Hi, here's the next one. I want a snap-together building kit of a tracked excavator, for children from eight, with an arm that really works on water: three hand levers move boom, stick and bucket through plain tap water. No motor, no batteries. The deck turns all the way round and the machine rolls on its tracks, both by hand. We'll sell it online only, 60,000 a year at about €35, so the kit can cost us €8 before the box.

It has to be fun to dig with. I'd like 20 g of sand in the bucket, a reach of at least 220 mm from the turning centre, teeth that get down to the table, and enough height to tip over the side of a toy truck 80 mm tall. Lifting that load shouldn't take more than 5 N at the lever. The arm and the deck should stay where the child leaves them, and it mustn't fall over with a full bucket out to the side. Keep it under 130 mm wide over the tracks and under 400 g built.

Returns are what worries me. People send kits back because something snapped in the post, because the build was too fiddly, or because it leaked. So: 120 pieces at most, no tools, no glue, and no stiff piece longer than 210 mm, because that's our carton. If a thin bit breaks, I want to post that bit and nothing else. A child will also hold the arm still and lean on a lever, and that mustn't break anything. They have to be able to fill it and dry it out themselves. And it has to pass EN 71, of course.

The designer's answer:

**What the water has to do**

I start with the arm, because it sets the water pressure and the pressure sets the rest. To reach 220 mm I take a boom of 160 mm between pivots, a stick of 75 mm and 47 mm from the bucket's pivot to its teeth. I estimate 33 g for the boom with its cylinders, 17 g for the stick and 10 g for the bucket, plus 20 g of sand. At full stretch their moment about the boom's foot is 33 × 80 + 17 × 178 + 10 × 235 + 20 × 237 g·mm, or about 0.125 N·m.

Each joint gets one master cylinder at the lever, one tube and one slave cylinder. Pressure drives the slave one way and suction draws it back. Double-acting cylinders would need six tubes and a seal round every rod, which means twice the places to leak. Return springs would have to be overcome on every push. Suction has a ceiling, though: I count on 0.9 bar before the water parts. On a 9.5 mm slave bore (70.9 mm²) that is 6.4 N, less about 2 N of seal drag, so 4.4 N.

So I give the boom's lift to pressure. Its cylinder hangs underneath, and its line of force passes at least 42 mm from the foot over the whole 31° of travel. The loaded arm needs 0.125 / 0.042 = 3.0 N, plus 2 N of drag, which is 0.7 bar. Above the boom, suction would have to do that lift with 4.4 N and no way to pull harder. The stick's cylinder lies on the boom's back, where pressure folds the stick. Suction then has to raise the stick, and at full reach its lever is 17.8 mm. The load there is about 0.035 N·m, or 2.0 N against the 4.4 N available. The bucket's cylinder lies on the stick and works through two rockers and a link; pressure curls the bucket.

**Levers and masters**

The boom's slave moves 23.5 mm and the stick's 24.1 mm, about 1.7 ml each. An 11 mm master moves that in 18 mm, which a crank of 11 mm gives with the lever swinging about 55° each way. A 9.5 mm master would need 24 mm of stroke and a 14.7 mm crank for the same effort, and its pin would then stick out past the 14.8 mm hoods beside the lever. With the handle 37 mm from the axle, lifting takes (6.7 N of water + about 4 N of seal drag) × 11 / 37 = 3.2 N.

All three masters are identical. The bucket needs only 0.76 ml, so its lever has a nearer rear stop. Every lever lands on posts and ribs of the deck floor, so at boom and stick a shove at the end of the stroke goes into the floor and not into a piston. I let the bucket's master move 0.85 ml. Play in the pins and swelling of its long tube take up the surplus, and the bucket gets its full 60°.

**Cylinders, seals and the blocked arm**

The barrels are polypropylene with 1.2 mm walls and a bore without draft, so that the lips seal all along. I design them for 10 bar, which is what a child gets by holding the arm and pushing with about 28 N. The hoop stress in a master is then 1.0 × 5.5 / 1.2 = 4.6 MPa, and its flat end bends with at most 0.75 × 1.0 × (5.5 / 1.2)² = 16 MPa. Polypropylene yields at about 30 MPa. The tubes have no clamps. They sit on barbed nipples and should slip off before anything breaks.

Each piston carries a nitrile cap of 50 Shore A with two narrow lips, lightly oiled. These also hold the arm. Of the 3.0 N at the boom's slave, its own seal takes 2 N. The remaining 1 N arrives at the master as 1.3 N, against some 4 N of drag there. The piston rods are acetal, and so are the collars that close the barrels. Both halves of a collar are the same piece, hooked into each other, so one mould shape serves each size.

**Arm and bracket**

Boom, stick and boom bracket are each two ABS shells with 1.5 mm walls, parted on the middle plane. A one-piece boom would need loose pivot pins and a way to thread the cylinders in. Shells close round the cylinders, and their axles are moulded on. Every pivot hole lies in the line of draw, so these moulds need no slides. At €8 a kit, steel pins and screws are out anyway. The few loose pins are acetal.

The lugs on top of boom and stick are slotted, so those two barrels clip out over a 0.4 mm sill for filling and drying. With closed lugs the boom's own slave would be shut in between its shells, and drying it properly would mean opening the boom, which its split pin is not made for. So its lugs are slotted too, toward the boom's underside, with the same sill. Pressure pushes that barrel away from the slot. Suction pulls it with 4.4 N at 80° to the slot, so 4.4 × cos 80° = 0.8 N bears on the sill. Whether the sill holds, and how hard a child must pull to clip the barrel out, is to be tested.

**Deck and turning joint**

The loaded deck with its arm weighs about 210 g, and its centre of mass lies some 43 mm ahead of the turning axis. The thrust ring is only 20 mm in radius, so a deck that merely rested on it would tip. A 16.2 mm spigot goes into the chassis pedestal, and an acetal retainer with four prongs snaps into it from below. The pull on it is about 1.6 N, at the flange's rear edge.

An outer lever stands 26 mm off the axis, so 3.2 N on it turns the deck with 83 N·mm. Bare plastic resists with about (2.1 + 1.6) N × 0.3 × 19 mm = 21 N·mm. A bought O-ring, 16 × 1.5, squeezed dry round the spigot, should give about 100 N·mm. That covers lifting. A hard digging push at 1.5 bar takes 5.4 N and makes about 141 N·mm, so the child has to steady the deck with the other hand, which the building instructions must show. A tighter ring wouldn't spare that hand: 5.4 N is more than the loaded machine weighs, about 350 g or 3.4 N, and would shove it across the table. With the plastic's 21 the ring makes 121 N·mm, which a hand at the deck's rear edge, 98 mm out, turns with 1.2 N, though the other hand must hold the tracks or they skid first.

**Tracks**

Hinged shoes would look right, but at 50 a side they add about 100 pieces and break the limit. Each track is one TPE belt with moulded grousers, and windows for the 12 teeth of each wheel. It stretches over two wheels and two carrier rollers. One long split pin locks both frames of a track to the chassis.

**Pieces that survive the post and the build**

Nearly everything is injection moulded. At 60,000 a year that is the only way to €8, with pieces of one resin and colour sharing family tools. Round pegs press into six-sided sockets and grip along six lines, which forgives small errors better than round in round. Where a peg comes out behind a thin wall, it ends in a small ring. Handrails, stair rail and front rail are bars of 2.3 mm and less, the likeliest to break, so they are separate pieces, moulded flat and cheap to post.

The tubes are soft PVC, 3.5 × 2 mm, roughly 145, 190 and 310 mm long. Two run up the boom's back under T-shaped guides; the third loops round to the boom's cylinder. Their softener must be one that toy rules allow, so that goes into the purchase specification.

**Order of building**

1. Cap the pistons, push them into the barrels and close the collars.
2. Join deck floor, friction ring and upper chassis with the retainer. Close the chassis and build the tracks on it.
3. Pin on the engine body, lay in the levers with their masters, and shut them in with the hoods. Press on handles, bumper, side panels and handrails.
4. Close the stick round its cylinders; pin on link, bucket and rockers. Close the boom round the stick and the bracket round the boom; snap the arm onto the floor.
5. Add step, rails, seat and cab.
6. Fill each slave with its nipple uppermost, then push the tube onto the filled master.

**Check against the brief**

- Reach 220 mm: met, 244 mm with the arm raised and stretched.
- Teeth to the table: met, even with the stick out they could go 19 mm below it.
- Tip over 80 mm: missed with a full load. With boom up and stick out the bucket stays above 100 mm, but there it spills; with the stick folded, as it carries, its underside is only about 55 mm up. The bucket's linkage and cylinder must be reworked to curl it as far with the stick out, through 60 + 52 = 112°. That takes about 0.76 × 112 / 60 = 1.4 ml, which its master can give with the rear stop moved back, but the cylinder grows longer, and the bucket's rim beside its pivot must be kept clear of the stick.
- 20 g of sand: missed with a level bucket, to be tested heaped. The arm lifts it by calculation. The bucket holds about 11 ml level, some 18 g, so 20 g is a heaped load, and the bucket must grow to about 12.5 ml. It turns only 60°, so it carries with the stick folded and spills with the stick out.
- 5 N at the lever: 3.2 N calculated; seal drag to be tested.
- Arm stays put: holds by calculation, to be tested with worn seals. Deck stays put: while lifting, by a small calculated margin, to be tested; missed in hard digging. That stays open: please tell me whether a steadying hand is allowed. If not, the handles must stand more than 43 mm from their axles, to bring the push under 121 / 26 = 4.7 N, and the tracks would still need holding.
- No tipping sideways: by estimated masses the base resists with 2.3 times the arm's moment; to be tested.
- Full turn: met, no tube crosses the turning joint and the floor passes 4 mm above the tracks. Rolling by hand: to be tested.
- Width 130 mm: met, 117 mm over the hub caps.
- Mass 400 g: about 330 g estimated; to be weighed.
- 120 pieces: met, 108 with tubes. No tools or glue: met, all joints press or snap. Whether eight-year-olds find them too stiff or fiddly must be tried, and tight pegs eased, before tooling.
- Stiff pieces under 210 mm: met, the boom's shells are longest at 186 mm.
- Thin pieces replaceable: met for the rails; missed for the seat's 2.2 mm joysticks and the deck floor's 1.3 mm hooks, which must become thicker or pieces of their own.
- Blocked arm: barrels hold by calculation; rods, pins and the slipping tube are to be tested.
- Filling and drying: all three slaves clip out; both jobs are to be tried with children, and the sill under the boom against suction.
- Parcel drops, leaks and EN 71: to be tested.
- €8: not costed; material, moulding time and the moulds' share have to be priced before release. One-piece belts, identical masters, single tubes, moulded axles and the absence of metal serve it.

The model that follows doesn't yet have the wider bucket swing, the larger bucket, or the thicker or separate joysticks and floor hooks. All of these change moulds, so please don't release it for tooling until they are in, and they and the open lugs under the boom are tried.

design.py (build123d, millimetres) builds the pieces and their assembly, and ends with product, the parts list, where each made piece names the folder of its shop programs. Its other words: bodies: what moves as one, the first standing still; joins: how the copies of a body hold; joints: a tree, each at 0 in the pose drawn; stops: copies that meet at the end of a range; loops: pins that close a linkage; couples: gears, screws, belts and cables; rolls: how it runs on the floor; cables: drawn only; order: each copy with the way it comes from, and how far; show: about six seconds of the product at work; along: threaded on before the wire is fixed; digs: goes into the ground; yearly: how many are made in a year; spec: the ratings, loads, sizes and flows of such a product; drives: what moves each axis; tools: tool points with their payload. Part 1 of 3:

FILE: design.py
"""Water-hydraulic toy excavator kit: three hand levers push water to the boom, stick and bucket cylinders."""
import math

from build123d import *


# An outline is a list of corners (x, y), or (x, y, radius) where the corner is round.

# Mouldings and fits
WALL = 1.5
DRAFT, RIB_DRAFT = 1.0, 0.75  # degrees: outer walls; ribs and bosses
PEG, TRIM_PEG, SMALL_PEG, PEG_LENGTH, PEG_GRIP = 3.0, 2.4, 2.0, 3.6, 3  # round pegs, pressed into six-sided sockets
BOSS_WALL, FIN, RIB = 1.2, 1.0, 1.4
TIGHT, SMALL_TIGHT = 0.08, 0.06  # a pressed peg is this much larger than its socket
RING, RING_LONG = 0.2, 0.9  # a peg that comes out beyond its socket ends in a ring this much larger
PLAY = 0.25  # a running pin is this much smaller than its hole
SIDE_PLAY = 0.3
LEAD = 0.3  # lead-in chamfers
BARB, BARB_LAND, RAMP, CATCH_PLAY = 0.45, 0.4, 20, 0.15  # snap hooks: a ramp of 20 degrees lets a thumb seat them, the play behind a barb lets it always latch
SNAP_PIN, SNAP_HOLE, SNAP_PASS, SNAP_GRIP = 3.5, 3.7, 4.5, 9  # split pins lock two pieces: the barbs pass the first freely and catch behind the second
SNAP_BARB, SNAP_FLATS, SNAP_NOSE, SNAP_TIP = 4.4, 2.2, 2.1, 3.2
SNAP_SLOT, SNAP_SLOT_LONG = (1.1, 1.6), 9  # wide at root and tip: the tips stay apart while the barbs close
SNAP_HEAD, SNAP_HEAD_THICK = 5.8, 1  # every head ends flush or proud, where a finger can press it home
WELL, WELL_WALL = 4.9, 1.2  # on the arm the barbs lie in wells
TENON_PLAY, TENON_TIGHT = 0.06, 0.04  # a tenon slips in its slot's width and is tight in its length

# Tracks: X along the track, Y up from the axles, Z across
GAUGE, BELT_WIDTH, WHEEL_BASE, TRACK_AHEAD = 85, 30, 155, 4
WHEEL_R, WHEEL_WIDTH, TEETH, TOOTH_WIDTH, TOOTH_THICK = 15, 13, 12, 10, 1.2
WHEEL_HUB_R, WHEEL_WEB = 4.7, 1.6
BELT_THICK, GROUSER_HIGH, GROUSER_WIDE, GROUSER_STEP, SHOES = 1.3, 1.0, 1.2, 2.4, 50
WINDOW_LONG, WINDOW_WIDE, SIDE_WINDOW, SIDE_WINDOW_AT = (1.7, 2.1), 11, 2.5, 10.2  # windows widen outward
SHOE_BOLT, SHOE_BOLT_HIGH, SHOE_BOLT_AT = 0.9, 0.5, 11  # in the grooves between the grousers
AXLE_HEIGHT = WHEEL_R + BELT_THICK + GROUSER_HIGH
ROLLER_R, ROLLER_X, ROLLER_Y = 4.5, 33, 15.9
STUB, STUB_LENGTH, STUB_BORE = 6, 5, 3.2  # stub axles of wheels and rollers
FRAME_HALF, FRAME_END_R, POST_FOOT, POST_HEAD = 14, 10.5, 6, 3.8
FRAME_INSIDE = FRAME_HALF - WALL
FRAME_BOX = (-59.5, 59.5, -10.5, 10)
FRAME_PEGS, TRACK_PIN_AT = [(-50, 0), (50, 0)], (0, 3.5)  # one long pin locks both frames to the chassis
HUB_CAP, HUB_CAP_HIGH, HUB_RING, RELIEF = 8.8, 2, (7, 9), 0.8
BOGIES, BOGIE_PITCH, BOGIE_Y, BOGIE, BOGIE_HUB = 5, 24, -10.5, 7.4, 3
BEAD_Y, BEAD_RUN, BEAD_WIDE, TENSIONER_AT, TENSIONER_SIZE = (-1.5, 4.5), (4.5, 45), 1.4, (54, 2), (13, 14)
BOLT, BOLT_HIGH, HUB_BOLTS, TENSIONER_BOLTS = 1.2, 0.4, 12, (8, 9)
FOOT_PLATE_AT, FOOT_PLATE, FOOT_BOLTS, FOOT_BOLT_PITCH, ROLLER_CAP = (36, -5.5), (12, 3.6), 3, 3.8, 4.4
MOUNT, MOUNT_LENGTH, MOUNT_BORE, MOUNT_BOSS, MOUNT_X, MOUNT_Y = 5, 5, 2.4, 8, 18, 4.5  # pegs from frame to chassis

# Chassis: origin on its seam, at the height of the axles
CHASSIS_HALF = GAUGE / 2 - FRAME_HALF
BEAM_INSIDE, BEAM_HALF, BEAM_TOP, BEAM_BOTTOM = 23.2, 46, 10.5, -11
HULL_NOSE, HULL_SHOULDER, HULL_TOP, HULL_BOTTOM = (15.5, 27), 33, 15, -5.3
PEDESTAL, PEDESTAL_TOP, PEDESTAL_ROOF = 41, 26.7, 2
SPIGOT, SPIGOT_LENGTH, THRUST_RING, END_FLOAT = 16.2, 7, 40, 0.2  # slew bearing
BRAKE_RING, BRAKE_CORD, BRAKE_SQUEEZE, BRAKE_DEPTH, BRAKE_FINS = 16, 1.5, 0.18, 2, 6
SPIGOT_BORE, LEDGE_DEPTH, RETAINER_FLANGE, FLANGE_THICK = 11.8, 2.6, 22, 2.8  # the retainer snaps into the spigot
PRONGS, PRONG_WIDE, PRONG_THICK, PRONG_BARB, BARB_WIDE, BARB_WINDOW = 4, 5.6, 1, 0.55, 4.4, 1.9
CHASSIS_PEGS = [(x, y) for x in (-15, 15) for y in (-18, 18)]

# Deck: origin on the slew axis, on top of the floor; X to the right, Y forward
SLEW = -34.7
FLOOR_DEPTH, FLOOR_THICK = 4, 1.7
DECK_HEIGHT = AXLE_HEIGHT + PEDESTAL_TOP + FLOOR_DEPTH
FLOOR_PLAN = [(21.5, -98.4), (49.2, -92.4, 7), (49.2, 45, 1.5)]  # right half
FLOOR_RIB_X, FLOOR_RIB_RUN, FLOOR_RIB_Y, FLOOR_SPINE_END = 42, (-93, 30), (-43, -64, -89), -14.2  # stiffening ribs
BODY_HALF, BODY_FRONT, BODY_REAR, BODY_FACET, BODY_CORNER, BODY_CORNER_R = 48, -16, -97.2, 21, -91.4, 6
WAIST, SHOULDER, BODY_TOP, LEDGE, SHOULDER_IN = 13.5, 21, 22.4, 18.7, 2
REAR_STEP, BANK_STEP, REAR_NOTCH = (-88.5, -83), (-62, -57), (36, 6.4)  # ramps from the ledge to the top; notch in the rear edge
SIDE_BOX_ROOM = [(0, 46.5, -90.2), (13.3, 46.25, -89.9), (17, 45.4, -87), (20.4, 44.6, -81.5)]  # height, outer side, rear
BAY_PITCH, BAY_HALF, BAY_FLOOR = 26, 12, (-60, -26.5)
BAYS, CIRCUITS = (-BAY_PITCH, 0, BAY_PITCH), ("bucket", "stick", "boom")
BODY_PEGS, BODY_PINS = [(x, -33) for x in BAYS] + [(0, -54)], [(x, -54) for x in (-BAY_PITCH, BAY_PITCH)]
LOUVRES, LOUVRE_FIRST, LOUVRE_PITCH, LOUVRE_WIDE = 10, -21, 2.9, 1.2
LOUVRE = [(47.2, 14.2), (48, 14.2), (48, 20.6), (46.1, 20.6), (46.1, 19)]
TRAY_X, TRAYS, FILLER, FILLER_AT = (41.2, 44.4), ((-56.5, -38), (-63.5, -58.5)), 5, (-42.4, -22)
PANEL = [(-19, 0), (-19, 12.6), (-44, 12.6), (-47.5, 6.8), (-66, 6.8), (-72.5, 19.6), (-81.5, 19.6), (-82, 0)]
BEVEL, RECESS = 0.8, 0.45  # of panels and bumper
SLATS, SLAT_FIRST, SLAT_PITCH, SLAT_HIGH, SLAT_RUN, SLAT_STAGGER = 3, 1.6, 1.9, 1, (-24, -45.2), 1.2
PANEL_PEGS = [(-26, 9.5), (-40, 9.5), (-56, 3.4), (-76, 8)]
BUMPER = [(39.6, 0), (39.6, 5.6), (34, 13.4), (17.6, 13.4), (14.2, 9.8)]  # right half
LAMP = [(20, 3), (32.5, 3), (35.5, 5), (32, 10.4), (20, 10.4)]
CHEVRON = [(34, 4.6), (32.6, 4.6), (29.5, 6.7), (31.2, 9.4), (32, 8.6), (30.9, 6.9)]
BUMPER_PEGS = [(x, 5) for x in (-16.5, -5.5, 5.5, 16.5)]
STEP_PLAN, STEP_THICK = (15.2, 48.2, BODY_FRONT + 0.2, 44), 1.2
PLATFORM, PLATFORM_TOP, STAIR_TOP, STAIR_X = (17.5, 46.4, -8, 34), 4.4, 6.6, (36, 47.2)
STAIR = [(STEP_PLAN[2], 0), (3.6, 0), (3.4, STAIR_TOP), (-5, STAIR_TOP), (-5.4, 17), (-10, BODY_TOP), (STEP_PLAN[2] + 0.3, BODY_TOP)]
STAIR_ROOM = [(-14.5, 0), (2, 0), (1.9, STAIR_TOP - 2), (-6.5, STAIR_TOP - 2), (-6.9, 16.4), (-10.4, BODY_TOP - 2), (-14.2, BODY_TOP - 2)]
TREADS, TREAD_FIRST, TREAD_PITCH, TREAD_SIZE, TREAD_HIGH = (5, 6), (21.5, 7), 4.5, (3.2, 1.1), 0.3
STEP_PEGS = [(26, 0), (36, 26)]

# Rails, each moulded flat
RAIL, POST, RUNG, RAIL_FOOT, RAIL_PEG = 2.3, 2.1, 1.8, 3.1, 3.1
HANDRAIL_X, HANDRAIL_Y, HANDRAIL_SPAN, HANDRAIL_HIGH = 43.2, -51, 33.4, 8
STAIR_RAIL_X, STAIR_RAIL_FEET = 44, [(-13, BODY_TOP), (0.5, STAIR_TOP), (17.5, PLATFORM_TOP)]
STAIR_RAIL_BENDS, STAIR_POST_TOP = [(-13, 37.5, 2), (10.5, 22.5, 20), (17.5, 11, 8)], 28.7
STAIR_RUNGS = [(25.5, -13, 0.5), (19, 0.5, 11.8), (11, 0.5, 17)]  # height, from, to
FRONT_RAIL_X, FRONT_RAIL_Y, FRONT_RAIL_SPAN, FRONT_RAIL_HIGH, FRONT_RUNG = 33, 37.5, 25, 19.5, 7

# Cab: side views, X forward and Y up
CAB_X, CAB_HALF, CAB_THICK, CAB_REAR, CAB_NOSE = -32.7, 14, 2.6, BODY_FRONT + 0.6, 42
ROOF_HALF, ROOF_REAR, ROOF_FRONT, ROOF_EAVE, ROOF_THICK = 15.8, -13.5, 42.5, 49.1, 1.7
ROOF_OVER = [(ROOF_REAR - 2, 53.4), (9, 57.6, 130), (ROOF_FRONT + 2, 53.6)]
ROOF_UNDER = [(ROOF_REAR - 2, 48.6), (5, 52.8, 60), (ROOF_FRONT + 2, 51)]
CAB_SIDE = [(CAB_REAR, 0), (CAB_NOSE, 0), (44, 22, 60), (41.5, 51.1), ROOF_UNDER[1], (ROOF_REAR + 0.6, ROOF_EAVE)]
DOOR_WINDOW = [(4, 19, 1), (18, 7.5, 3), (39, 7.5, 1.5), (41, 22, 50), (38.8, 48.6, 2), (4, 49.7, 1.5)]
QUARTER_WINDOW, SHUT_LINE = [(-11, 25, 1), (0.6, 21, 1), (0.6, 49, 1), (-10.2, 46.8, 1)], (1.9, 2.7, 1.5, 50.5)
CAB_TRIM, CAB_TRIM_THICK = [(CAB_REAR, 0), (CAB_NOSE, 0), (CAB_NOSE, 3), (22, 3), (3, 17), (CAB_REAR + 0.2, 12.6)], 1.2
DOOR_HANDLE_AT, DOOR_HANDLE = (29, 5.3), (4.5, 1.2)
HATCH_HALF, HATCH_REAR, HATCH_GRIP, HATCH_GRIP_TOP = 10.6, 24.5, (6, 4.7), 54.9
SCREEN_Y, SCREEN_TOP, SCREEN_POST, SCREEN_PANES = 40, 51, 2.2, ((4, 15), (17.5, 47.7))
CAB_FEET, ROOF_PEGS, ROOF_PEG_LONG, SCREEN_PEG, CAB_TRIM_PEGS = (-10.5, 34), [(-9, 49.9), (16, 52.3)], 2.4, 7, [(-8, 6), (12, 4)]
SEAT_HALF, SEAT_RUN, SEAT_HIGH, BACKREST, BACKREST_THICK, SILL_HIGH = 11, (-5.5, 14), 16, [(8, 0), (7.4, 45, 6)], 3.4, 23.9
CONSOLE_X, CONSOLE_WIDE, CONSOLE_HIGH, JOYSTICK, JOYSTICK_HIGH = 8.6, 3, 20, 2.2, 26
PEDAL, PEDAL_X, PEDAL_WIDE = [(27, 1), (35, 1), (34.8, 4.2), (27.2, 2.2)], 2.6, 3
SEAT_PEGS = (-9, 24)

# Lever bank: side views, X forward and Y up
LEVER_AXLE, AXLE, AXLE_END = (-76.5, 13), 5, 9.8
LEVER_HALF, LEVER_WALL, LEVER_TIP, CRANK, CRANK_PIN = 4.6, 1.6, 34.4, 11, 3
LEVER = [(-4, -4, 3.9), (4, -4, 3.9), (4, 13, 10), (2.8, 19, 10), (2.8, 30, 6), (2.2, LEVER_TIP), (-2.2, LEVER_TIP), (-5.8, 27, 8), (-4, 14, 20)]
LEVER_ROOMS = [[(-2.7, -6), (6, -6), (6, 22), (1.5, 22), (1.5, 24.5), (-4, 24.5), (-2.7, 14)], [(-2.4, 29.8), (1.3, 29.8), (1, 32.6), (-1.2, 32.6)]]
LEVER_LEAN = {"bucket": 20, "stick": -54.5, "boom": 55}
LEVER_STOP, STOP_RUN = 55.2, (-67.4, -64.6)  # forward it lands on two posts of the floor
# Between its stops each master moves what its slave holds; the bucket's has over-travel, which the pins' play and the swell of its long tube take up
LEVER_BACK = {"bucket": 3, "stick": -54.6, "boom": -51}  # back, the lever's tail lands on two ribs
TAIL_ANGLE, TAIL_LONG, TAIL_HALF, TAIL_BEARS = -146, 11, 3, 7
TAIL_ROOM = (5.2, 9.6, -1.6, 1.6, 0.5)
LEVER_NICHE = [(-2.8, 15), (2, 15), (1.6, 19.5, 4), (-0.9, 22.5), (-3.1, 19.5, 4)]
LEVER_PEGS = [(0, 0), (-1.2, 27)]
HANDLE_LONG, HANDLE_THICK = 20.6, 5.4
HANDLE_TENON, HANDLE_CORE_X, HANDLE_CORE = (2.6, 5.6, 3.6), 6.8, (4.6, 2.2)
CHEEK_R, CHEEK_IN, CHEEK_OUT, CHEEK_WALL = 14.8, 6, 11.5, 1.4
CHEEK_TENON, CHEEK_TENON_AT, CHEEK_HOOK, CHEEK_SLIT = 6, 8, 6, 5  # a snap hook between two tenons
KEEPER = [(2.3, (AXLE + PLAY) / 2), (2.3, 3.9), (0.6, 3.9), (0.6, CHEEK_R - 1)]  # holds the axle down in its saddle
SADDLE_R, SADDLE_IN, SADDLE_OUT = 12.2, 6.6, 9.2
MASTER_BAR, BAR, BAR_SHOULDER, CLIP_HALF, CLIP_WALL, CLIP_THROAT = (-21.9, 16), 3.6, 4.2, 3.4, 2.1, 3
BAR_WEB = 2  # ties the bar's shoulders to the front wall

# Cylinders: X from the barrel's pivot toward the rod, Z along the pivot
PRESSURE, FORCED, SUCTION = 1.5, 10, 0.9  # bar: at a firm push of a finger, when a hand blocks the arm, before the water parts
SLAVE_DRAG = 2  # newtons, of a slave's oiled seal
MASTER_BORE, SLAVE_BORE, BARREL_WALL, BORE_LEAD = 11, 9.5, 1.2, 0.5  # straight, so that the lips seal all along
MASTER_ROOM, LONG_ROOM, SHORT_ROOM = (3.7, 28.8), (4.5, 34.6), (3.8, 20.2)  # closed end and mouth
MASTER_ROD, LONG_ROD, SHORT_ROD = 41.5, 42.9, 29.2  # from the pin to the piston's face
PISTON_DISC, PISTON_NECK, PISTON_BUTTON, PISTON_CROWN = 1.0, 1.6, 1.6, 1.3
LIPS, LIP_WIDE, LIP_RELIEF = (0.8, 3.5), 0.25, 0.45  # narrow crests on the rubber cap
SEAL_GRADE = {"shore_a": 50, "lubricant": "silicone oil"}  # both caps
# They press on their bores with 33 and 15 N: together they hold the loaded boom, and suction still draws a slave back
MASTER_SQUEEZE, SLAVE_SQUEEZE = 0.4, 0.2
ROD_SIZE, ROD_WEB, FORK_LONG, FORK_WINDOWS, HEAD_LONG = 5.6, 1.6, 14.8, ((-13.3, -7), (-5.6, -1.6)), 10
TRUNNION, TRUNNION_END, TRUNNION_WEB, CROSS_PIN_END, HEAD_HALF = 5, 11, 2.8, 8.6, 4
BANDS, BAND_WIDE, BAND_HIGH = (1.2, 3.6), 1.2, 0.15  # round the barrel's closed end
COLLAR_LONG, COLLAR_WALL, LUG, LUG_HIGH = 6, 1.2, (-3.6, -1.4, 2.5), 1.3
COLLAR_EAR_AT, COLLAR_EAR_HIGH, COLLAR_HOOK, COLLAR_TAB = -1.8, 3.6, 4, (2.5, 5)
COLLAR_HOOK_THICK, COLLAR_HOOK_ROOT, COLLAR_HOOK_GAP = 0.9, 1.8, 1  # the hook springs from above the seam
TUBE, NIPPLE, NIPPLE_BARB, NIPPLE_LONG, NIPPLE_FOOT, WATER_WAY = 3.5, 2.6, 3.2, 6, 4.6, 1.2  # for soft PVC tube 3.5 x 2

# Arm: side views as it stands, X forward, Y up, Z to the right; each link from its own pivot
BOOM_FOOT, BOOM_ROD_END = (3.5, 28.5), (41, 5.5)  # on the deck
BOOM_TRUNNION, STICK_TRUNNION, STICK_PIVOT = (57.5, 45.5), (65.5, 75.5), (139, 79.5)  # on the boom
HEEL, BUCKET_TRUNNION, ROCKER_PIVOT, BUCKET_PIVOT = (-28, 10), (40, 16), (65, -6), (75, -7.5)  # on the stick
ROCKER_LONG, ROCKER_ANGLE, EAR_LONG, EAR_ANGLE = 20.7, 58, 11.5, 50
RANGES = {"boom": (-31, 0), "stick": (-52, 0), "bucket": (-44, 16)}  # degrees
STROKES = {"boom": (-23.5, 0), "stick": (0, 24.1), "bucket": (-3.1, 7.6)}  # of the slave pistons
ARM_HALF, LUG_R, LUG_OUT, HEEL_R, HEEL_OUT, CUP_RIB_ANGLE = 8.3, 6.3, 13, 5.5, 10.4, 70
CUP_SLOT_LEAN, CUP_SILL, HEEL_SLOT, HEEL_SLOT_ANGLE = 10, 0.4, 2.8, 225  # the slaves' barrels clip in over a sill; their thrust leans away from the slot
FOOT_STUB, STICK_STUB, PIN, PIN_HEAD = 6, 5.5, 3, 4.4
RIVET, RIVET_HIGH = 1.8, 0.4

BRACKET_HALF, NOSE_HALF, NOSE_CUP_OUT = 13.5, 9.5, 12
BRACKET = [(BODY_FRONT + 0.2, 0), (30.5, 0), (30.5, 3), (12, 39, 22), (BODY_FRONT + 0.2, 42, 11)]
BRACKET_NOSE = [(24, 0), (46.5, 0, 5), (46.5, 11, 5.4), (24, 11)]
BRACKET_MOUTH = [(-20, 33.5), (-10, 33.5), (20, 13), (36, 13), (36, 50), (-20, 50)]  # the boom swings here
NOSE_NOTCH, NOSE_ROOM = (36.5, 50, -1, 14), (27, 35, 1.5, 9.5)  # and the rod's head here
NOSE_GUSSET = [(25.7, 0.5), (30, 0.5), (30, 3), (25.7, 11)]  # ties the nose to the side wall
VENTS, VENT_FIRST, VENT_PITCH, VENT_SIZE = 5, (11, 8.5), 2.3, (1.1, 8)
BRACKET_BEAD, BRACKET_BEAD_RUN = (0.9, 2.5), (9, 32, 6, 42)  # along the front edge
BRACKET_PEGS, BRACKET_TENON_AT, BRACKET_TENON = [(0, 6), (12, 6)], 5, 14
BRACKET_HOOKS, BRACKET_HOOK, BRACKET_HOOK_THICK, BRACKET_BARB, BRACKET_LEDGE = (-8.5, 20.8), 6, 1.3, 0.7, (6.8, 9.4)  # the floor's hooks catch on its ledges

FOOT_R = 17.5
BOOM = [(-FOOT_R, -FOOT_R, FOOT_R - 0.1), (FOOT_R, -FOOT_R, FOOT_R - 0.1), (FOOT_R, 2, 15), (21.5, 18.5, 30), (35, 34.2, 30), (127.5, 68.2), (122.5, 81),
        (56.5, 65.5, 100), (22.5, 56.5, 60), (3.5, 46.5, 30), (-12.5, 23.5, 40), (-FOOT_R, 3, 20)]
BOOM_LUG = [(55.5, 63), (77, 68), (72, 82, 5), (57.5, 81.5, 3)]
BOOM_PLATE = [(45.5, 39.5), (52, 36.6, 4), (63, 38.6, 4), (66.5, 46.5), (55, 53.5, 3), (47, 48.5, 3)]
BOOM_SLOT = [(42, 33), (70, 43), (68, 50), (40, 40)]  # the boom cylinder swings in this opening
BOOM_BEAD, BOOM_BEAD_RUN, BEAD_HIGH = (0.7, 2.3), [(18, 23), (30, 18), (125, 55), (116, 68), (30, 44)], 0.6  # along the lower edge
DOUBLER_EDGE = [(-4.8, 30.6), (14.8, 10.6), (14.4, 7.4), (16, 7.2), (16.4, 11.2), (-3.6, 31.8)]
BOOM_PEGS, BOOM_WELL = [(0, -10), (7, 29), (36, 47), (108, 69.5)], (66.5, 58.8)
BOOM_RIVETS = [(60, 62.3), (81, 55.5), (104, 72.5), (114.5, 74.5), (112, 67.5), (7.5, 36.3), (21, 25.3), (-4.7, 28), (19.2, 15.7), (12, 9.6)]
BOOM_DIMPLE, DIMPLE_DEEP = 5, 0.3  # round the third rivet
BOOM_GUIDES = [((-4.8, 34.6), 55.2), ((36.5, 60.2), 14.8)]  # seat on the back, slope
FORK_HALF, FORK_RAMP = 14.3, 8.5
FORK = [(124, 67), (127.5, 68.3), (133.5, 68.6), (149, 76.5, 5), (144.5, 88, 5), (128, 81.6), (122.6, 80.7), (119.2, 80)]

STICK = [(-30, 5.5), (-13, 3.4, 10), (-4, -8.6, 6), (8, -5.2, 20), (79.4, -11.9, 4), (79.4, -3.8, 4), (63, 0.6, 10), (-17.4, 25.7, 1), (-24, 15.5), (-30, 14)]
STICK_LUG, STICK_BEAD = [(29.5, 9), (50, 2.5), (47, 21.5, 5), (33.5, 22.5, 4)], [(21, -5.7), (59.2, -9.3), (59.2, 0.9), (57.8, 1.3), (57.8, -7.8), (21, -4.3)]
HEEL_SEAM = [(-20.3, 14.2), (-9.4, 4), (-8.6, 4.8), (-19.5, 15)]
STICK_SLATS, STICK_SLAT_FIRST, STICK_SLAT_PITCH, STICK_SLAT = 5, (38.6, 4.9), 2.3, (0.9, 2.4)
HEEL_NOTCH = (-36, -22.5, -2, 20)
STICK_PEGS, STICK_WELL, TIP_ROOM = [(-11, 14), (22, 4)], (53.5, -3), (68, 72, -9.5, -3.6)
STICK_RIVETS = [(-16.5, 21.5), (-20, 16.5), (8, 14), (35, 5.6), (50.5, 1.8), (38.5, -4.7)]
STICK_GUIDE = ((-10.5, 23.55), -17.3)

GUIDE_PLATE, GUIDE_HIGH, GUIDE_CAP, GUIDE_STEM, GUIDE_FOOT, GUIDE_NECK = 13, 5.9, 1.4, 2.8, 8.8, 6
BAND_HALF, BAND_THICK, BAND_RUN, BAND_JAW = 3, 4.8, (-3.3, 8), -6  # of the tube clip
BAND_AT, BAND_LEAN, BAND_PITCH = (-25.1, 44.1), 15, 5.5  # its two bands on the middle tube, over the deck
ROCKER_IN, ROCKER_THICK, ROCKER_WAIST, LINK_R, LINK_WINDOW = 11.2, 2, (9, 3.6), 3, (5.1, 3.4)
EAR_IN, EAR_OUT = ARM_HALF + SIDE_PLAY, 10.9

BUCKET_TILT = 55  # the bucket's X, its depth, from the stick's X
BUCKET_HALF, BUCKET_TEETH, TOOTH_PITCH, TOOTH_TIP = 18.6, 5, 8.6, 3.6
BUCKET = [(-2.5, -6.2), (-0.3, -18.8, 14), (-9.9, -33, 10), (-9.9, -41.7), (3, -39.5, 40), (23.5, -30, 8), (28.6, -19.6, 7), (17, -13.8, 20)]
BUCKET_TOOTH = [(-16.8, -43.7), (-16.8, -42.5), (-9.9, -38.9), (-1.5, -38.7), (-1.5, -40.2)]
BUCKET_EAR = [(-4, 4.4, 3.7), (-4, -3.2, 3.7), BUCKET[0], (-1, -7.5), (23, -17.8), (24, -16, 1), (15, 1.4, 3.5)]
SIDE_CUTTER = [(-12, -41.8), (-1.5, -39.8), (-3, -35.5), (-11.5, -35.5)]

SIDE = Plane.YZ  # X forward, Y up, Z to the right
REAR = Plane.XZ  # X to the right, Y up, Z rearward
ALONG = Plane.YZ  # for round features along a piece's X
UPRIGHT = Plane(origin=(0, 0, 0), x_dir=(1, 0, 0), z_dir=(0, 1, 0))  # and along its Y
ACROSS = Plane(origin=(0, 0, 0), x_dir=(0, 0, 1), z_dir=(-1, 0, 0))  # for sections of a side panel


# ---------------------------------------------------------------- sketches and features
def polar(length, angle, start=(0, 0)):
    return (start[0] + length * math.cos(math.radians(angle)), start[1] + length * math.sin(math.radians(angle)))


def plus(a, b):
    return (a[0] + b[0], a[1] + b[1])


def heading(start, end):
    return math.degrees(math.atan2(end[1] - start[1], end[0] - start[0]))


def lean(height, angle=DRAFT):
    """How far a drafted wall leans in over its height."""
    return abs(height) * math.tan(math.radians(angle))


def path(corners, closed=False):
    """Lines through corners (x, y), with an arc at each corner (x, y, radius)."""
    spots, runs = [Vector(*c[:2]) for c in corners], []
    for k, (corner, here) in enumerate(zip(corners, spots)):
        if len(corner) < 3 or corner[2] <= 0:
            runs.append((here, None, here))
            continue
        back, on = (spots[k - 1] - here).normalized(), (spots[(k + 1) % len(spots)] - here).normalized()
        half, radius = math.acos(back.dot(on)) / 2, corner[2]
        crown = here + (back + on).normalized() * (radius / math.sin(half) - radius)
        runs.append((here + back * (radius / math.tan(half)), crown, here + on * (radius / math.tan(half))))
    edges = []
    for run, after in zip(runs, runs[1:] + [runs[0] if closed else None]):
        if run[1] is not None:
            edges.append(Edge.make_three_point_arc(*run))
        if after and (after[0] - run[2]).length > 1e-6:
            edges.append(Edge.make_line(run[2], after[0]))
    return Wire(edges)


def anticlockwise(corners):
    area = sum(a[0] * b[1] - a[1] * b[0] for a, b in zip(corners, corners[1:] + corners[:1]))
    return corners if area > 0 else corners[::-1]


def sketch(shape):
    return Face(path(anticlockwise(shape), True)) if isinstance(shape, list) else shape


def circle(d, at=(0, 0)):
    return Face(Wire.make_circle(d / 2, Plane((*at, 0))))


def rect(x0, x1, y0, y1, r=0):
    return [(x0, y0, r), (x1, y0, r), (x1, y1, r), (x0, y1, r)]


def around(at, wide, high, r=0):
    return rect(at[0] - wide / 2, at[0] + wide / 2, at[1] - high / 2, at[1] + high / 2, r)


def flipped(corners):
    return [(-c[0], *c[1:]) for c in reversed(corners)]


def both_sides(right_half):
    return right_half + flipped(right_half)


def inset(corners, by):
    """The same outline, drawn further in."""
    corners, moved = anticlockwise(corners), []
    for before, corner, after in zip(corners[-1:] + corners, corners, corners[1:] + corners[:1]):
        here = Vector(*corner[:2])
        come, go = (here - Vector(*before[:2])).normalized(), (Vector(*after[:2]) - here).normalized()
        spot = here + Vector(-come.Y - go.Y, come.X + go.X) * (by / (1 + come.dot(go)))
        radius = corner[2] - math.copysign(1, come.cross(go).Z) * by if len(corner) > 2 and corner[2] else 0
        moved.append((spot.X, spot.Y, radius if radius > 0.35 else 0))
    return moved


def hexagon(across, at=(0, 0)):
    return [polar(across / math.sqrt(3), 30 + 60 * k, at) for k in range(6)]


def prism(shape, start, end, angle=DRAFT, plane=Plane.XY):
    """A sketch extruded from one level of a plane to another, narrowing by the draft on its way."""
    base = plane.offset(start)
    pull = base.z_dir * math.copysign(1, end - start)
    with BuildPart() as feature:
        extrude(base * sketch(shape), amount=abs(end - start), dir=pull)
        if angle:
            draft(feature.faces().filter_by(lambda f: abs(f.normal_at().dot(pull)) < 0.5), Plane(base.origin, z_dir=pull), angle)
    return feature.part


def pad(shape, start, end, angle=DRAFT, plane=Plane.XY):
    add(prism(shape, start, end, angle, plane))


def pocket(shape, start, end, angle=DRAFT, plane=Plane.XY):
    add(prism(shape, start, end, angle, plane), mode=Mode.SUBTRACT)


def slab(shape, half, angle=DRAFT):
    """A sketch extruded both ways from the parting plane."""
    return prism(shape, 0, half, angle) + prism(shape, 0, -half, angle)


def turned(profile, at=(0, 0), plane=Plane.XY):
    """A profile of (radius, level) revolved about the plane's normal."""
    with BuildPart() as feature:
        revolve(Plane.XZ * sketch(profile), Axis.Z)
    return plane.location * Pos(*at) * feature.part


def peg(d, at, start, end, plane=Plane.XY, angle=0):
    """A pin with a lead-in at its tip."""
    neck, tip = end - math.copysign(LEAD, end - start), d / 2 - lean(end - start, angle)
    add(turned([(0, start), (d / 2, start), (tip, neck), (tip - LEAD, end), (0, end)], at, plane))


def ringed_peg(socket_size, at, start, end, plane=Plane.XY):
    """A pressed peg whose ring comes out behind the wall that grips it. The ring is ramped both ways, so that it strips from the mould."""
    r, ring = (socket_size + (TIGHT if socket_size > SMALL_PEG else SMALL_TIGHT)) / 2, (socket_size + RING) / 2
    back, crest = (end - math.copysign(by, end - start) for by in (RING_LONG, RING_LONG - LEAD))
    add(turned([(0, start), (r, start), (r, back), (ring, crest), (r - LEAD, end), (0, end)], at, plane))


def hole(d, at, start, end, plane=Plane.XY, lead=LEAD, angle=0):
    """A hole with a lead-in at its mouth."""
    neck = start + math.copysign(lead, end - start)
    mouth = [(d / 2 + lead, start), (d / 2, neck)] if lead else [(d / 2, start)]
    add(turned([(0, start), *mouth, (d / 2 - lean(end - start, angle), end), (0, end)], at, plane), mode=Mode.SUBTRACT)


def socket(d, at, start, end, plane=Plane.XY):
    """A six-sided hole for a round peg, which it grips along six lines. It is drafted beyond the peg's reach."""
    deep = abs(end - start) > PEG_GRIP + 1.5
    grip = start + math.copysign(PEG_GRIP, end - start) if deep else end
    pocket(hexagon(d, at), start, grip, 0, plane)
    if deep:
        pocket(hexagon(d, at), grip, end, DRAFT, plane)


def boss(d, at, root, tip, plane=Plane.XY):
    """The drafted wall round a hole of diameter d."""
    pad(circle(d + 2 * BOSS_WALL, at), tip, root, -RIB_DRAFT, plane)


def dowels(places, root, pegs):
    """Posts from a wall to the seam, with pegs on one half and sockets in the other."""
    way = math.copysign(1, root)
    for at in places:
        if pegs:  # a slim post with two fins for a shoulder
            pad(circle(PEG + 0.3, at), 0, root, -RIB_DRAFT)
            pad(around(at, PEG + 2 * BOSS_WALL, FIN), 0, root, -RIB_DRAFT)
            peg(PEG + TIGHT, at, 0, -way * (PEG_GRIP + LEAD))
        else:
            boss(PEG, at, root, 0)
            socket(PEG, at, 0, root - way * 0.5)


def ramp(rise):
    """The length of a lead-in that rises so far."""
    return rise / math.tan(math.radians(RAMP))


def snap_hook(thick, long, wide, barb=BARB, angle=RIB_DRAFT):
    """An arm along Y. Its barb stands out beyond X = 0, square toward the root and ramped toward the tip."""
    nose, tilt = LEAD / 3, lean(long, angle)
    tip = long + BARB_LAND + ramp(barb + nose)
    outline = [(-thick - tilt, 0), (-tilt, 0), (0, long), (barb, long), (barb, long + BARB_LAND), (-nose, tip), (nose - thick, tip), (-thick, long)]
    return prism(outline, -wide / 2, wide / 2, 0) & prism(around((0, 0), 4 * thick, wide), 0, tip, angle, UPRIGHT)


def downward(*root):
    """The place of a hook that points along -Y, with its barb toward +Z."""
    return Plane(root, x_dir=(0, 0, 1), z_dir=(1, 0, 0)).location


def catch_hole(at, mouth, catch):
    """The hole that closes a snap pin's barbs, and behind which they spring out."""
    hole(SNAP_HOLE + 2 * lean(catch - mouth, RIB_DRAFT), at, mouth, catch, angle=RIB_DRAFT)


def pass_hole(at, start, end):
    """The hole under a snap pin's head, through which its barbs pass freely."""
    pocket(circle(SNAP_PASS, at), start, end, -RIB_DRAFT)


def pin_post(at, wall):
    """A post from a wall to the seam, round a snap pin."""
    pad(circle(WELL + 2 * WELL_WALL, at), 0, wall + 0.5, -RIB_DRAFT)


def well(at, head):
    """A post in a shell of the arm, with a flush seat for a snap pin's head or a well for its barbs."""
    pin_post(at, ARM_INSIDE)
    if head:
        pass_hole(at, 0, HEAD_SEAT)
        pocket(circle(SNAP_HEAD + 0.2, at), HEAD_SEAT, LUG_OUT, -RIB_DRAFT)
    else:
        pocket(circle(WELL, at), WELL_FLOOR, LUG_OUT, -RIB_DRAFT)
        catch_hole(at, 0, WELL_FLOOR)


def level_edges(part, level):
    return part.edges().filter_by(lambda e: abs(e.bounding_box().min.Z - level) < 1e-3 and abs(e.bounding_box().max.Z - level) < 1e-3)


def other_hand(part):
    with BuildPart() as piece:
        add(part)
        mirror(about=Plane.XY, mode=Mode.REPLACE)
    return piece.part


def split_pin(grip):
    """Z from under its head, away from the barbs."""
    r, head, barb, catch, (root, mouth) = SNAP_PIN / 2, SNAP_HEAD / 2, SNAP_BARB / 2, -grip - CATCH_PLAY, SNAP_SLOT
    tip = catch - SNAP_NOSE
    barbs = turned([(0, catch), (barb, catch), (barb, catch - BARB_LAND), (SNAP_TIP / 2, tip), (0, tip)]) & prism(around((0, 0), 2 * SNAP_HEAD, SNAP_FLATS), catch, tip, 0)
    with BuildPart() as pin:
        add(turned([(0, catch), (r, catch), (r, 0), (head, 0), (head, SNAP_HEAD_THICK, 0.25), (0, SNAP_HEAD_THICK)]))
        add(barbs)
        pocket(both_sides([(mouth / 2, tip), (root / 2, tip + SNAP_SLOT_LONG, root / 2 - 0.05)]), -head, head, 0, REAR)
    return pin.part


def make_snap_pin():
    return split_pin(SNAP_GRIP)


def make_track_pin():
    return split_pin(GAUGE / 2 + FRAME_HALF - BEAM_INSIDE + 0.1)


# ---------------------------------------------------------------- undercarriage
MOUNT_SOCKETS, MOUNT_PIN = [(TRACK_AHEAD + y, MOUNT_Y) for y in (-MOUNT_X, MOUNT_X)], (TRACK_AHEAD, TRACK_PIN_AT[1])
BRAKE_SEAT = SPIGOT + 2 * (BRAKE_CORD - BRAKE_SQUEEZE)


def chassis_shell(beam_level, hull_level):
    """The open box that both chassis halves are: a hull between two side beams."""
    quarter = [HULL_NOSE, (BEAM_INSIDE + WALL, HULL_SHOULDER)]
    hull = both_sides([(x, -y) for x, y in quarter] + quarter[::-1])
    skin, beam = math.copysign(WALL, hull_level), rect(BEAM_INSIDE, CHASSIS_HALF, -BEAM_HALF, BEAM_HALF)
    pad(hull, 0, hull_level, RIB_DRAFT)
    for plan in (beam, flipped(beam)):
        pad(plan, 0, beam_level, RIB_DRAFT)
        pocket(inset(plan, WALL), 0, beam_level - skin, RIB_DRAFT)
    pocket(inset(hull, WALL), 0, hull_level - skin, RIB_DRAFT)


def make_chassis_top():
    with BuildPart() as top:
        chassis_shell(BEAM_TOP, HULL_TOP)
        pad(circle(PEDESTAL), HULL_TOP, PEDESTAL_TOP)
        pocket(circle(PEDESTAL - 2 * WALL), HULL_TOP - WALL, PEDESTAL_TOP - PEDESTAL_ROOF)
        boss(BRAKE_SEAT, (0, 0), PEDESTAL_TOP - 1, PEDESTAL_TOP - SPIGOT_LENGTH)
        hole(BRAKE_SEAT, (0, 0), PEDESTAL_TOP, PEDESTAL_TOP - BRAKE_DEPTH, lead=0.4)
        hole(SPIGOT + PLAY, (0, 0), PEDESTAL_TOP - BRAKE_DEPTH, PEDESTAL_TOP - SPIGOT_LENGTH, angle=RIB_DRAFT)
        dowels(CHASSIS_PEGS, HULL_TOP - 1, pegs=False)
        for side in (-1, 1):  # sockets for the track frames
            ends = sorted((side * (BEAM_INSIDE + 0.5), side * (CHASSIS_HALF - 1)))
            for y, z in [*MOUNT_SOCKETS, MOUNT_PIN]:
                wide = SNAP_HOLE + 2 * BOSS_WALL if (y, z) == MOUNT_PIN else MOUNT_BOSS
                pad(rect(*ends, y - wide / 2, y + wide / 2), z - wide / 2, BEAM_TOP - WALL / 2, -RIB_DRAFT)
            for at in MOUNT_SOCKETS:
                pocket(hexagon(MOUNT, at), side * CHASSIS_HALF, side * (BEAM_INSIDE - 0.5), 0, SIDE)
            hole(SNAP_HOLE, MOUNT_PIN, side * CHASSIS_HALF, side * (BEAM_INSIDE - 0.5), SIDE, lead=0.5)
    return top.part


def make_chassis_pan():
    with BuildPart() as pan:
        chassis_shell(BEAM_BOTTOM, HULL_BOTTOM)
        dowels(CHASSIS_PEGS, HULL_BOTTOM + 1, pegs=True)
    return pan.part


WHEEL_AXLES = [(-WHEEL_BASE / 2, 0), (WHEEL_BASE / 2, 0)]
ROLLER_AXLES = [(-ROLLER_X, ROLLER_Y), (ROLLER_X, ROLLER_Y)]


def track_frame(pegs):
    """A side plate with stub axles, and half of the box between the wheels."""
    end, (_, _, bottom, top), head = WHEEL_BASE / 2 + FRAME_END_R, FRAME_BOX, ROLLER_Y + ROLLER_R - 0.5
    post = [(ROLLER_X + POST_FOOT, top), (ROLLER_X + POST_HEAD, head, 3.4), (ROLLER_X - POST_HEAD, head, 3.4), (ROLLER_X - POST_FOOT, top)]
    pad(both_sides([(end, bottom, 10), (end, top, 10), *post]), FRAME_INSIDE, FRAME_HALF, 3)
    pad(rect(*FRAME_BOX, 2), FRAME_INSIDE, 0, RIB_DRAFT)
    pocket(inset(rect(*FRAME_BOX, 2), WALL), FRAME_INSIDE, 0, -RIB_DRAFT)
    dowels(FRAME_PEGS, FRAME_INSIDE, pegs)
    pin_post(TRACK_PIN_AT, FRAME_INSIDE)
    pass_hole(TRACK_PIN_AT, 0, FRAME_HALF)
    for at in WHEEL_AXLES:
        add(turned([(0, FRAME_HALF), (HUB_CAP / 2, FRAME_HALF), (HUB_CAP / 2 - 0.8, FRAME_HALF + HUB_CAP_HIGH - 0.4, 1.2), (0, FRAME_HALF + HUB_CAP_HIGH)], at))
    for at in WHEEL_AXLES + ROLLER_AXLES:
        peg(STUB, at, FRAME_INSIDE, FRAME_INSIDE - STUB_LENGTH, angle=RIB_DRAFT)
        hole(STUB_BORE, at, FRAME_INSIDE - STUB_LENGTH, FRAME_HALF if at in WHEEL_AXLES else FRAME_INSIDE, lead=0, angle=DRAFT)


def make_inner_frame():
    with BuildPart() as frame:
        track_frame(pegs=False)
        for x in (-MOUNT_X, MOUNT_X):
            peg(MOUNT + TIGHT, (x, MOUNT_Y), FRAME_HALF, FRAME_HALF + MOUNT_LENGTH)
            hole(MOUNT_BORE, (x, MOUNT_Y), FRAME_HALF + MOUNT_LENGTH, FRAME_HALF, lead=0, angle=DRAFT)
    return frame.part


def make_outer_frame():
    face, (inner, outer) = FRAME_HALF + RELIEF, HUB_RING
    bogie = prism(circle(BOGIE), FRAME_INSIDE, face - 0.2, 3) + prism(circle(BOGIE_HUB), FRAME_HALF, face + 0.4, 3)
    bolt = prism(circle(BOLT), face, face + BOLT_HIGH, 10)
    with BuildPart() as frame:
        track_frame(pegs=True)
        with Locations((0, BOGIE_Y)), GridLocations(BOGIE_PITCH, 0, BOGIES, 1):  # bottom rollers, in relief
            add(bogie)
        for side in (-1, 1):
            tensioner, foot_plate = ((side * x, y) for x, y in (TENSIONER_AT, FOOT_PLATE_AT))
            for y in BEAD_Y:
                pad(rect(*sorted(side * x for x in BEAD_RUN), y - BEAD_WIDE / 2, y + BEAD_WIDE / 2), FRAME_HALF, face, 10)
            pad(around(tensioner, *TENSIONER_SIZE, 1), FRAME_HALF, face, 10)
            pad(around(foot_plate, *FOOT_PLATE, 0.6), FRAME_HALF, face, 10)
            with Locations(tensioner), GridLocations(*TENSIONER_BOLTS, 2, 2):
                add(bolt)
            with Locations(foot_plate), GridLocations(FOOT_BOLT_PITCH, 0, FOOT_BOLTS, 1):
                add(bolt)
        for at in ROLLER_AXLES:
            pad(circle(ROLLER_CAP, at), FRAME_HALF, face, 10)
        with Locations(ROLLER_AXLES):
            add(bolt)
        for at in WHEEL_AXLES:
            add(turned([(inner, FRAME_HALF), (outer, FRAME_HALF), (outer - 0.2, face), (inner + 0.2, face)], at))
        with Locations(WHEEL_AXLES), PolarLocations((inner + outer) / 2, HUB_BOLTS):
            add(bolt)
    return frame.part


HUB_HALF = FRAME_INSIDE - SIDE_PLAY / 2


def hub(radius):
    """A tube between the frames, with a seat for a stub axle at each end."""
    seat, step = (STUB + PLAY) / 2, HUB_HALF - STUB_LENGTH
    half = [(seat - 0.3, 0), (radius, 0), (radius - lean(HUB_HALF, RIB_DRAFT), HUB_HALF), (seat + 0.2, HUB_HALF), (seat, HUB_HALF - 0.2), (seat - lean(STUB_LENGTH, RIB_DRAFT), step)]
    return turned(half[1:] + half[:1] + [(r, -z) for r, z in half[:1:-1]])


def make_wheel():
    half, rim, root, tip = WHEEL_WIDTH / 2, WHEEL_R - WALL, WHEEL_R - 0.5, WHEEL_R + BELT_THICK
    section = [(WHEEL_HUB_R - 0.7, WHEEL_WEB / 2), (rim - 0.1, WHEEL_WEB / 2, 0.6), (rim, half), (WHEEL_R - lean(half, RIB_DRAFT), half)]
    flank = [(root, TOOTH_THICK / 2 + 0.1), (tip, TOOTH_THICK / 2 - 0.05)]
    tooth = slab(flank + [(x, -y) for x, y in flank[::-1]], TOOTH_WIDTH / 2, RIB_DRAFT)
    with BuildPart() as wheel:
        add(turned(section + [(WHEEL_R, 0)] + [(c[0], -c[1], *c[2:]) for c in section[::-1]]))
        add(hub(WHEEL_HUB_R))
        with PolarLocations(0, TEETH):
            add(tooth)
    return wheel.part


def make_carrier_roller():
    with BuildPart() as roller:
        add(hub(ROLLER_R))
    return roller.part


def belt_line(out):
    """The belt's run round wheels and carrier rollers, this far outside them, from the middle of the lower run."""
    wheel, roller = WHEEL_AXLES[1], ROLLER_AXLES[1]
    big, small = WHEEL_R + out, ROLLER_R + out
    leave = heading(wheel, roller) - math.degrees(math.acos((WHEEL_R - ROLLER_R) / math.dist(wheel, roller)))
    runs = [[(0, -big), polar(big, -90, wheel)], [polar(big, a, wheel) for a in (-90, 0, leave)], [polar(big, leave, wheel), polar(small, leave, roller)],
            [polar(small, a, roller) for a in (leave, (leave + 90) / 2, 90)], [polar(small, 90, roller), (0, ROLLER_Y + small)]]
    runs += [flipped(run) for run in reversed(runs)]
    return Wire([Edge.make_line(*run) if len(run) == 2 else Edge.make_three_point_arc(*run) for run in runs])


def make_track_belt():
    """One soft loop: each shoe has three grousers, and windows between the shoes take the wheels' teeth."""
    line = belt_line(BELT_THICK / 2)

    def station(distance):
        t = distance / line.length % 1
        return Plane(line.position_at(t), x_dir=line.tangent_at(t), z_dir=(0, 0, 1)).location

    pitch, tip = line.length / SHOES, -BELT_THICK / 2 - GROUSER_HIGH
    grouser = sketch(both_sides([(GROUSER_WIDE / 2 - 0.1, tip), (GROUSER_WIDE / 2 + 0.1, 0)]))
    middle, flare = sum(WINDOW_LONG) / 4, (WINDOW_LONG[1] - WINDOW_LONG[0]) / 2
    opening = both_sides([(middle + flare * 0.6, -BELT_THICK * 0.6), (middle - flare * 0.6, BELT_THICK * 0.6)])
    windows = [prism(opening, z - wide / 2, z + wide / 2, 0) for z, wide in ((0, WINDOW_WIDE), (-SIDE_WINDOW_AT, SIDE_WINDOW), (SIDE_WINDOW_AT, SIDE_WINDOW))]
    groove = rect(-GROUSER_STEP, GROUSER_STEP, -BELT_THICK / 2 - SHOE_BOLT_HIGH, -BELT_THICK / 4)
    bolts = [prism(groove, z - SHOE_BOLT / 2, z + SHOE_BOLT / 2, 0) for z in (-SHOE_BOLT_AT, 0, SHOE_BOLT_AT)]
    with BuildPart() as belt:
        with BuildSketch(Plane.XY.offset(-BELT_WIDTH / 2)):
            add(Face(belt_line(BELT_THICK)))
            add([station(k * pitch + j * GROUSER_STEP) * grouser for k in range(SHOES) for j in (-1, 0, 1)])
            add(Face(belt_line(0)), mode=Mode.SUBTRACT)
        extrude(amount=BELT_WIDTH)
        add([station(k * pitch) * bolt for k in range(SHOES) for bolt in bolts])
        add([station((k + 0.5) * pitch) * window for k in range(SHOES) for window in windows], mode=Mode.SUBTRACT)  # none lies on a seam of the mould
    return belt.part


SPIGOT_END = -FLOOR_DEPTH - SPIGOT_LENGTH - END_FLOAT
CATCH = -SPIGOT_END - LEDGE_DEPTH + CATCH_PLAY  # from the retainer's flange to its barbs
PRONG_R = SPIGOT_BORE / 2 - 0.05


def make_slew_retainer():
    inner, root, top = PRONG_R - PRONG_THICK, PRONG_R - lean(CATCH, RIB_DRAFT), CATCH + LEDGE_DEPTH - 0.4
    stem = [(inner - lean(top), 0), (root, 0), (PRONG_R, CATCH), (PRONG_R, CATCH + 1.2), (PRONG_R - 0.2, top), (inner, top)]
    crest = PRONG_R + PRONG_BARB
    barb = [(inner + 0.3, CATCH), (crest, CATCH), (crest, CATCH + BARB_LAND), (crest - lean(top - CATCH - BARB_LAND, RAMP), top), (inner + 0.3, top)]
    prong = turned(stem) & prism(rect(0, SPIGOT, -PRONG_WIDE / 2, PRONG_WIDE / 2), 0, top, RIB_DRAFT)
    prong += turned(barb) & prism(rect(0, SPIGOT, -BARB_WIDE / 2, BARB_WIDE / 2), CATCH, top)
    window = prism(rect(0, PRONG_R + BARB_WINDOW, -PRONG_WIDE / 2 + 0.05, PRONG_WIDE / 2 - 0.05), 0, -FLANGE_THICK, -3) - prism(circle(2 * root), 0, -FLANGE_THICK, 3)
    with BuildPart() as retainer:
        pad(circle(RETAINER_FLANGE), 0, -FLANGE_THICK, 3)
        with PolarLocations(0, PRONGS):
            add(window, mode=Mode.SUBTRACT)
            add(prong)
    return retainer.part


def make_slew_friction_ring():
    with BuildPart() as ring:
        Torus((BRAKE_RING + BRAKE_CORD) / 2, BRAKE_CORD / 2)
    return ring.part


# ---------------------------------------------------------------- deck
CHEEKS = [(bay, side) for bay in BAYS for side in (-1, 1)]
FRONT_RAIL_FEET = [(FRONT_RAIL_X + side * FRONT_RAIL_SPAN / 2, FRONT_RAIL_Y) for side in (-1, 1)]
HOOK_FACE = BRACKET_HALF - WALL - BRACKET_BARB - 0.2  # of the floor's hooks, inside the bracket
HOOK_LONG = BRACKET_LEDGE[1] + CATCH_PLAY
HOOK_AT = [Pos(side * HOOK_FACE, y) * Rot(Z=90 - 90 * side) for side in (-1, 1) for y in BRACKET_HOOKS]
BODY_BOSS = SNAP_GRIP - FLOOR_THICK


def floor_sockets():
    """Sockets and slots that the deck's pieces are pressed into."""
    large = BODY_PEGS + STEP_PEGS + [(CAB_X, y) for y in SEAT_PEGS]
    small = FRONT_RAIL_FEET + [(CAB_X + side * CAB_HALF, y) for side in (-1, 1) for y in CAB_FEET] + [(CAB_X + side * SCREEN_PEG, SCREEN_Y) for side in (-1, 1)]
    slots = [around((bay + side * (CHEEK_OUT - CHEEK_WALL / 2), LEVER_AXLE[0] + y), CHEEK_WALL + TENON_PLAY, CHEEK_TENON - TENON_TIGHT)
             for bay, side in CHEEKS for y in (-CHEEK_TENON_AT, CHEEK_TENON_AT)]
    slots += [around((side * (BRACKET_HALF - WALL / 2), BRACKET_TENON_AT), WALL + TENON_PLAY, BRACKET_TENON - TENON_TIGHT) for side in (-1, 1)]
    return [(PEG, at) for at in large] + [(SMALL_PEG, at) for at in small], slots


def saddle():
    """A round-topped plate with a slot from above, in which a lever's axle lies."""
    (y, z), seat, half = LEVER_AXLE, (AXLE + PLAY) / 2, (SADDLE_OUT - SADDLE_IN) / 2
    top = z + SADDLE_R - 0.4
    profile = both_sides([(seat, z - seat, seat - 0.05), (seat + 0.2, top), (SADDLE_R - 0.2, top, 9), (SADDLE_R + 0.3, 0)])
    crown = prism(circle(2 * SADDLE_R + 1.2, (0, z)), -5, 5, 0, SIDE) + prism(rect(-20, 20, -1, z), -5, 5, 0, SIDE)
    return Pos(Y=y) * (prism(rect(-half, half, -15, 15), 0, z + SADDLE_R, RIB_DRAFT) & prism(profile, -5, 5, 0, SIDE) & crown)


def lever_stop(side):
    """A post on a saddle, on which the lever's front lands before the piston reaches the barrel's end."""
    front = polar(LEVER[1][0], -LEVER_STOP, LEVER_AXLE)
    low, high = polar(AXLE, 90 - LEVER_STOP, front), polar(CHEEK_R, 90 - LEVER_STOP, front)
    rib = prism(rect(*sorted((side * (LEVER_HALF - LEVER_WALL), side * (SADDLE_IN + 0.8))), *STOP_RUN), 0, high[1], RIB_DRAFT)
    return rib & prism([(low[0], 0), (high[0], 0), high, low], -SADDLE_OUT, SADDLE_OUT, 0, SIDE)

def tail_stop(side, back):
    """A rib from that post to where the lever's tail lands, when the lever leans so far."""
    along = TAIL_ANGLE - back
    flank = polar(TAIL_HALF, along + 90, LEVER_AXLE)
    high, low = polar(TAIL_BEARS, along, flank), polar(TAIL_LONG, along, flank)
    profile = [(low[0] - lean(low[1]), 0), (STOP_RUN[0] + 0.5, 0), (STOP_RUN[0] + 0.5, high[1]), high, low]
    rib = prism(rect(*sorted((side * (LEVER_HALF - LEVER_WALL + 0.1), side * LEVER_HALF)), PIT_REAR, STOP_RUN[1]), 0, high[1], RIB_DRAFT)
    return rib & prism(profile, -SADDLE_OUT, SADDLE_OUT, 0, SIDE)


def make_deck_floor():
    plan, (sockets, slots), sleeve, plate = both_sides(FLOOR_PLAN), floor_sockets(), -FLOOR_DEPTH + 0.3, saddle()
    hook = REAR.location * snap_hook(BRACKET_HOOK_THICK, HOOK_LONG, BRACKET_HOOK, BRACKET_BARB)
    half = BRACKET_HOOK / 2
    window = prism(rect(-0.65, WALL, -half - 0.6, half + 0.6), 0, -FLOOR_THICK, 0)  # under the barb, and round the ends of the hook's root
    window -= prism(rect(-WALL, -lean(HOOK_LONG, RIB_DRAFT), -half, half), 0, -FLOOR_THICK, 0)
    fin = prism(rect(SPIGOT / 2 - 0.5, BRAKE_SEAT / 2 - PLAY, -FIN / 2 - 0.1, FIN / 2 + 0.1), -1, -FLOOR_DEPTH)
    bore, mouth = SPIGOT_BORE / 2, SPIGOT_BORE / 2 + lean(LEDGE_DEPTH + SPIGOT_END, RIB_DRAFT)
    spigot_bore = [(0, SPIGOT_END), (mouth + PRONG_BARB, SPIGOT_END), (mouth, SPIGOT_END + ramp(PRONG_BARB)), (bore, -LEDGE_DEPTH), (0, -LEDGE_DEPTH)]
    with BuildPart() as floor:
        pad(plan, -FLOOR_DEPTH, 0)
        pocket(inset(plan, WALL), -FLOOR_DEPTH, -FLOOR_THICK)
        for x, end in ((FLOOR_RIB_X, FLOOR_RIB_RUN[1]), (BAY_PITCH / 2, FLOOR_SPINE_END)):
            for side in (-1, 1):
                pad(rect(side * x - RIB / 2, side * x + RIB / 2, FLOOR_RIB_RUN[0], end), -WALL, sleeve)
        for y in FLOOR_RIB_Y:
            pad(around((0, y), 2 * FLOOR_RIB_X, RIB), -WALL, sleeve)
        add(turned(rect(THRUST_RING / 2 - WALL, THRUST_RING / 2, -FLOOR_DEPTH, -1)))
        peg(SPIGOT + 2 * lean(FLOOR_DEPTH, RIB_DRAFT), (0, 0), -1, SPIGOT_END, angle=RIB_DRAFT)
        with PolarLocations(0, BRAKE_FINS, start_angle=180 / BRAKE_FINS):  # keep the friction ring in its seat
            add(fin)
        add(turned(spigot_bore), mode=Mode.SUBTRACT)
        hole(SPIGOT_BORE + 2 * PRONG_BARB + 0.4, (0, 0), 0, -LEDGE_DEPTH, lead=0, angle=DRAFT)
        for d, at in sockets:
            boss(d, at, -1, RING_LONG + CATCH_PLAY - PEG_LENGTH)
        for slot in slots:
            pad(inset(slot, -WALL - 0.1), sleeve, -1, -DRAFT)
        for d, at in sockets:
            socket(d, at, 0, -FLOOR_DEPTH)
        for slot in slots:
            pocket(slot, 0, -FLOOR_DEPTH, 0)
        for at in BODY_PINS:
            catch_hole(at, 0, -FLOOR_THICK)
        for bay, side in CHEEKS:
            add([Pos(X=bay + side * (SADDLE_IN + SADDLE_OUT) / 2) * plate, Pos(X=bay) * lever_stop(side), Pos(X=bay) * tail_stop(side, LEVER_BACK[CIRCUITS[BAYS.index(bay)]])])
            across = sorted((bay + side * (CHEEK_OUT - CHEEK_WALL - BARB - 0.05), bay + side * (CHEEK_OUT + 0.05)))
            pocket(rect(*across, LEVER_AXLE[0] - CHEEK_HOOK / 2 - 0.2, LEVER_AXLE[0] + CHEEK_HOOK / 2 + 0.2), 0, -FLOOR_THICK, 0)  # for the cheek's hook
        with Locations(HOOK_AT):
            add(window, mode=Mode.SUBTRACT)
            add(hook)
    return floor.part


def body_plan(side=0.0, rear=0.0, front=0.0):
    return both_sides([(BODY_FACET, BODY_REAR + rear), (BODY_HALF - side, BODY_CORNER + rear + 0.2 * side, BODY_CORNER_R), (BODY_HALF - side, BODY_FRONT - front, 0.8)])


PIT_REAR = LEVER_AXLE[0] - CHEEK_R - 0.2
BAY_FRONT = BODY_FRONT - WALL
BOX_IN = BAY_PITCH + BAY_HALF + WALL  # the side boxes are hollow from here outward
TRIM_DEPTH = 2.8  # of the pegs of bumper and panels
BAR_REAR = MASTER_BAR[0] - BAR_SHOULDER / 2 - 0.05
UNDER_BARS = [(BAR_REAR - 1, -1), (BAY_FRONT + 0.6, -1), (BAY_FRONT + 0.6, MASTER_BAR[1]), (BAR_REAR, MASTER_BAR[1])]  # here the bays widen downward
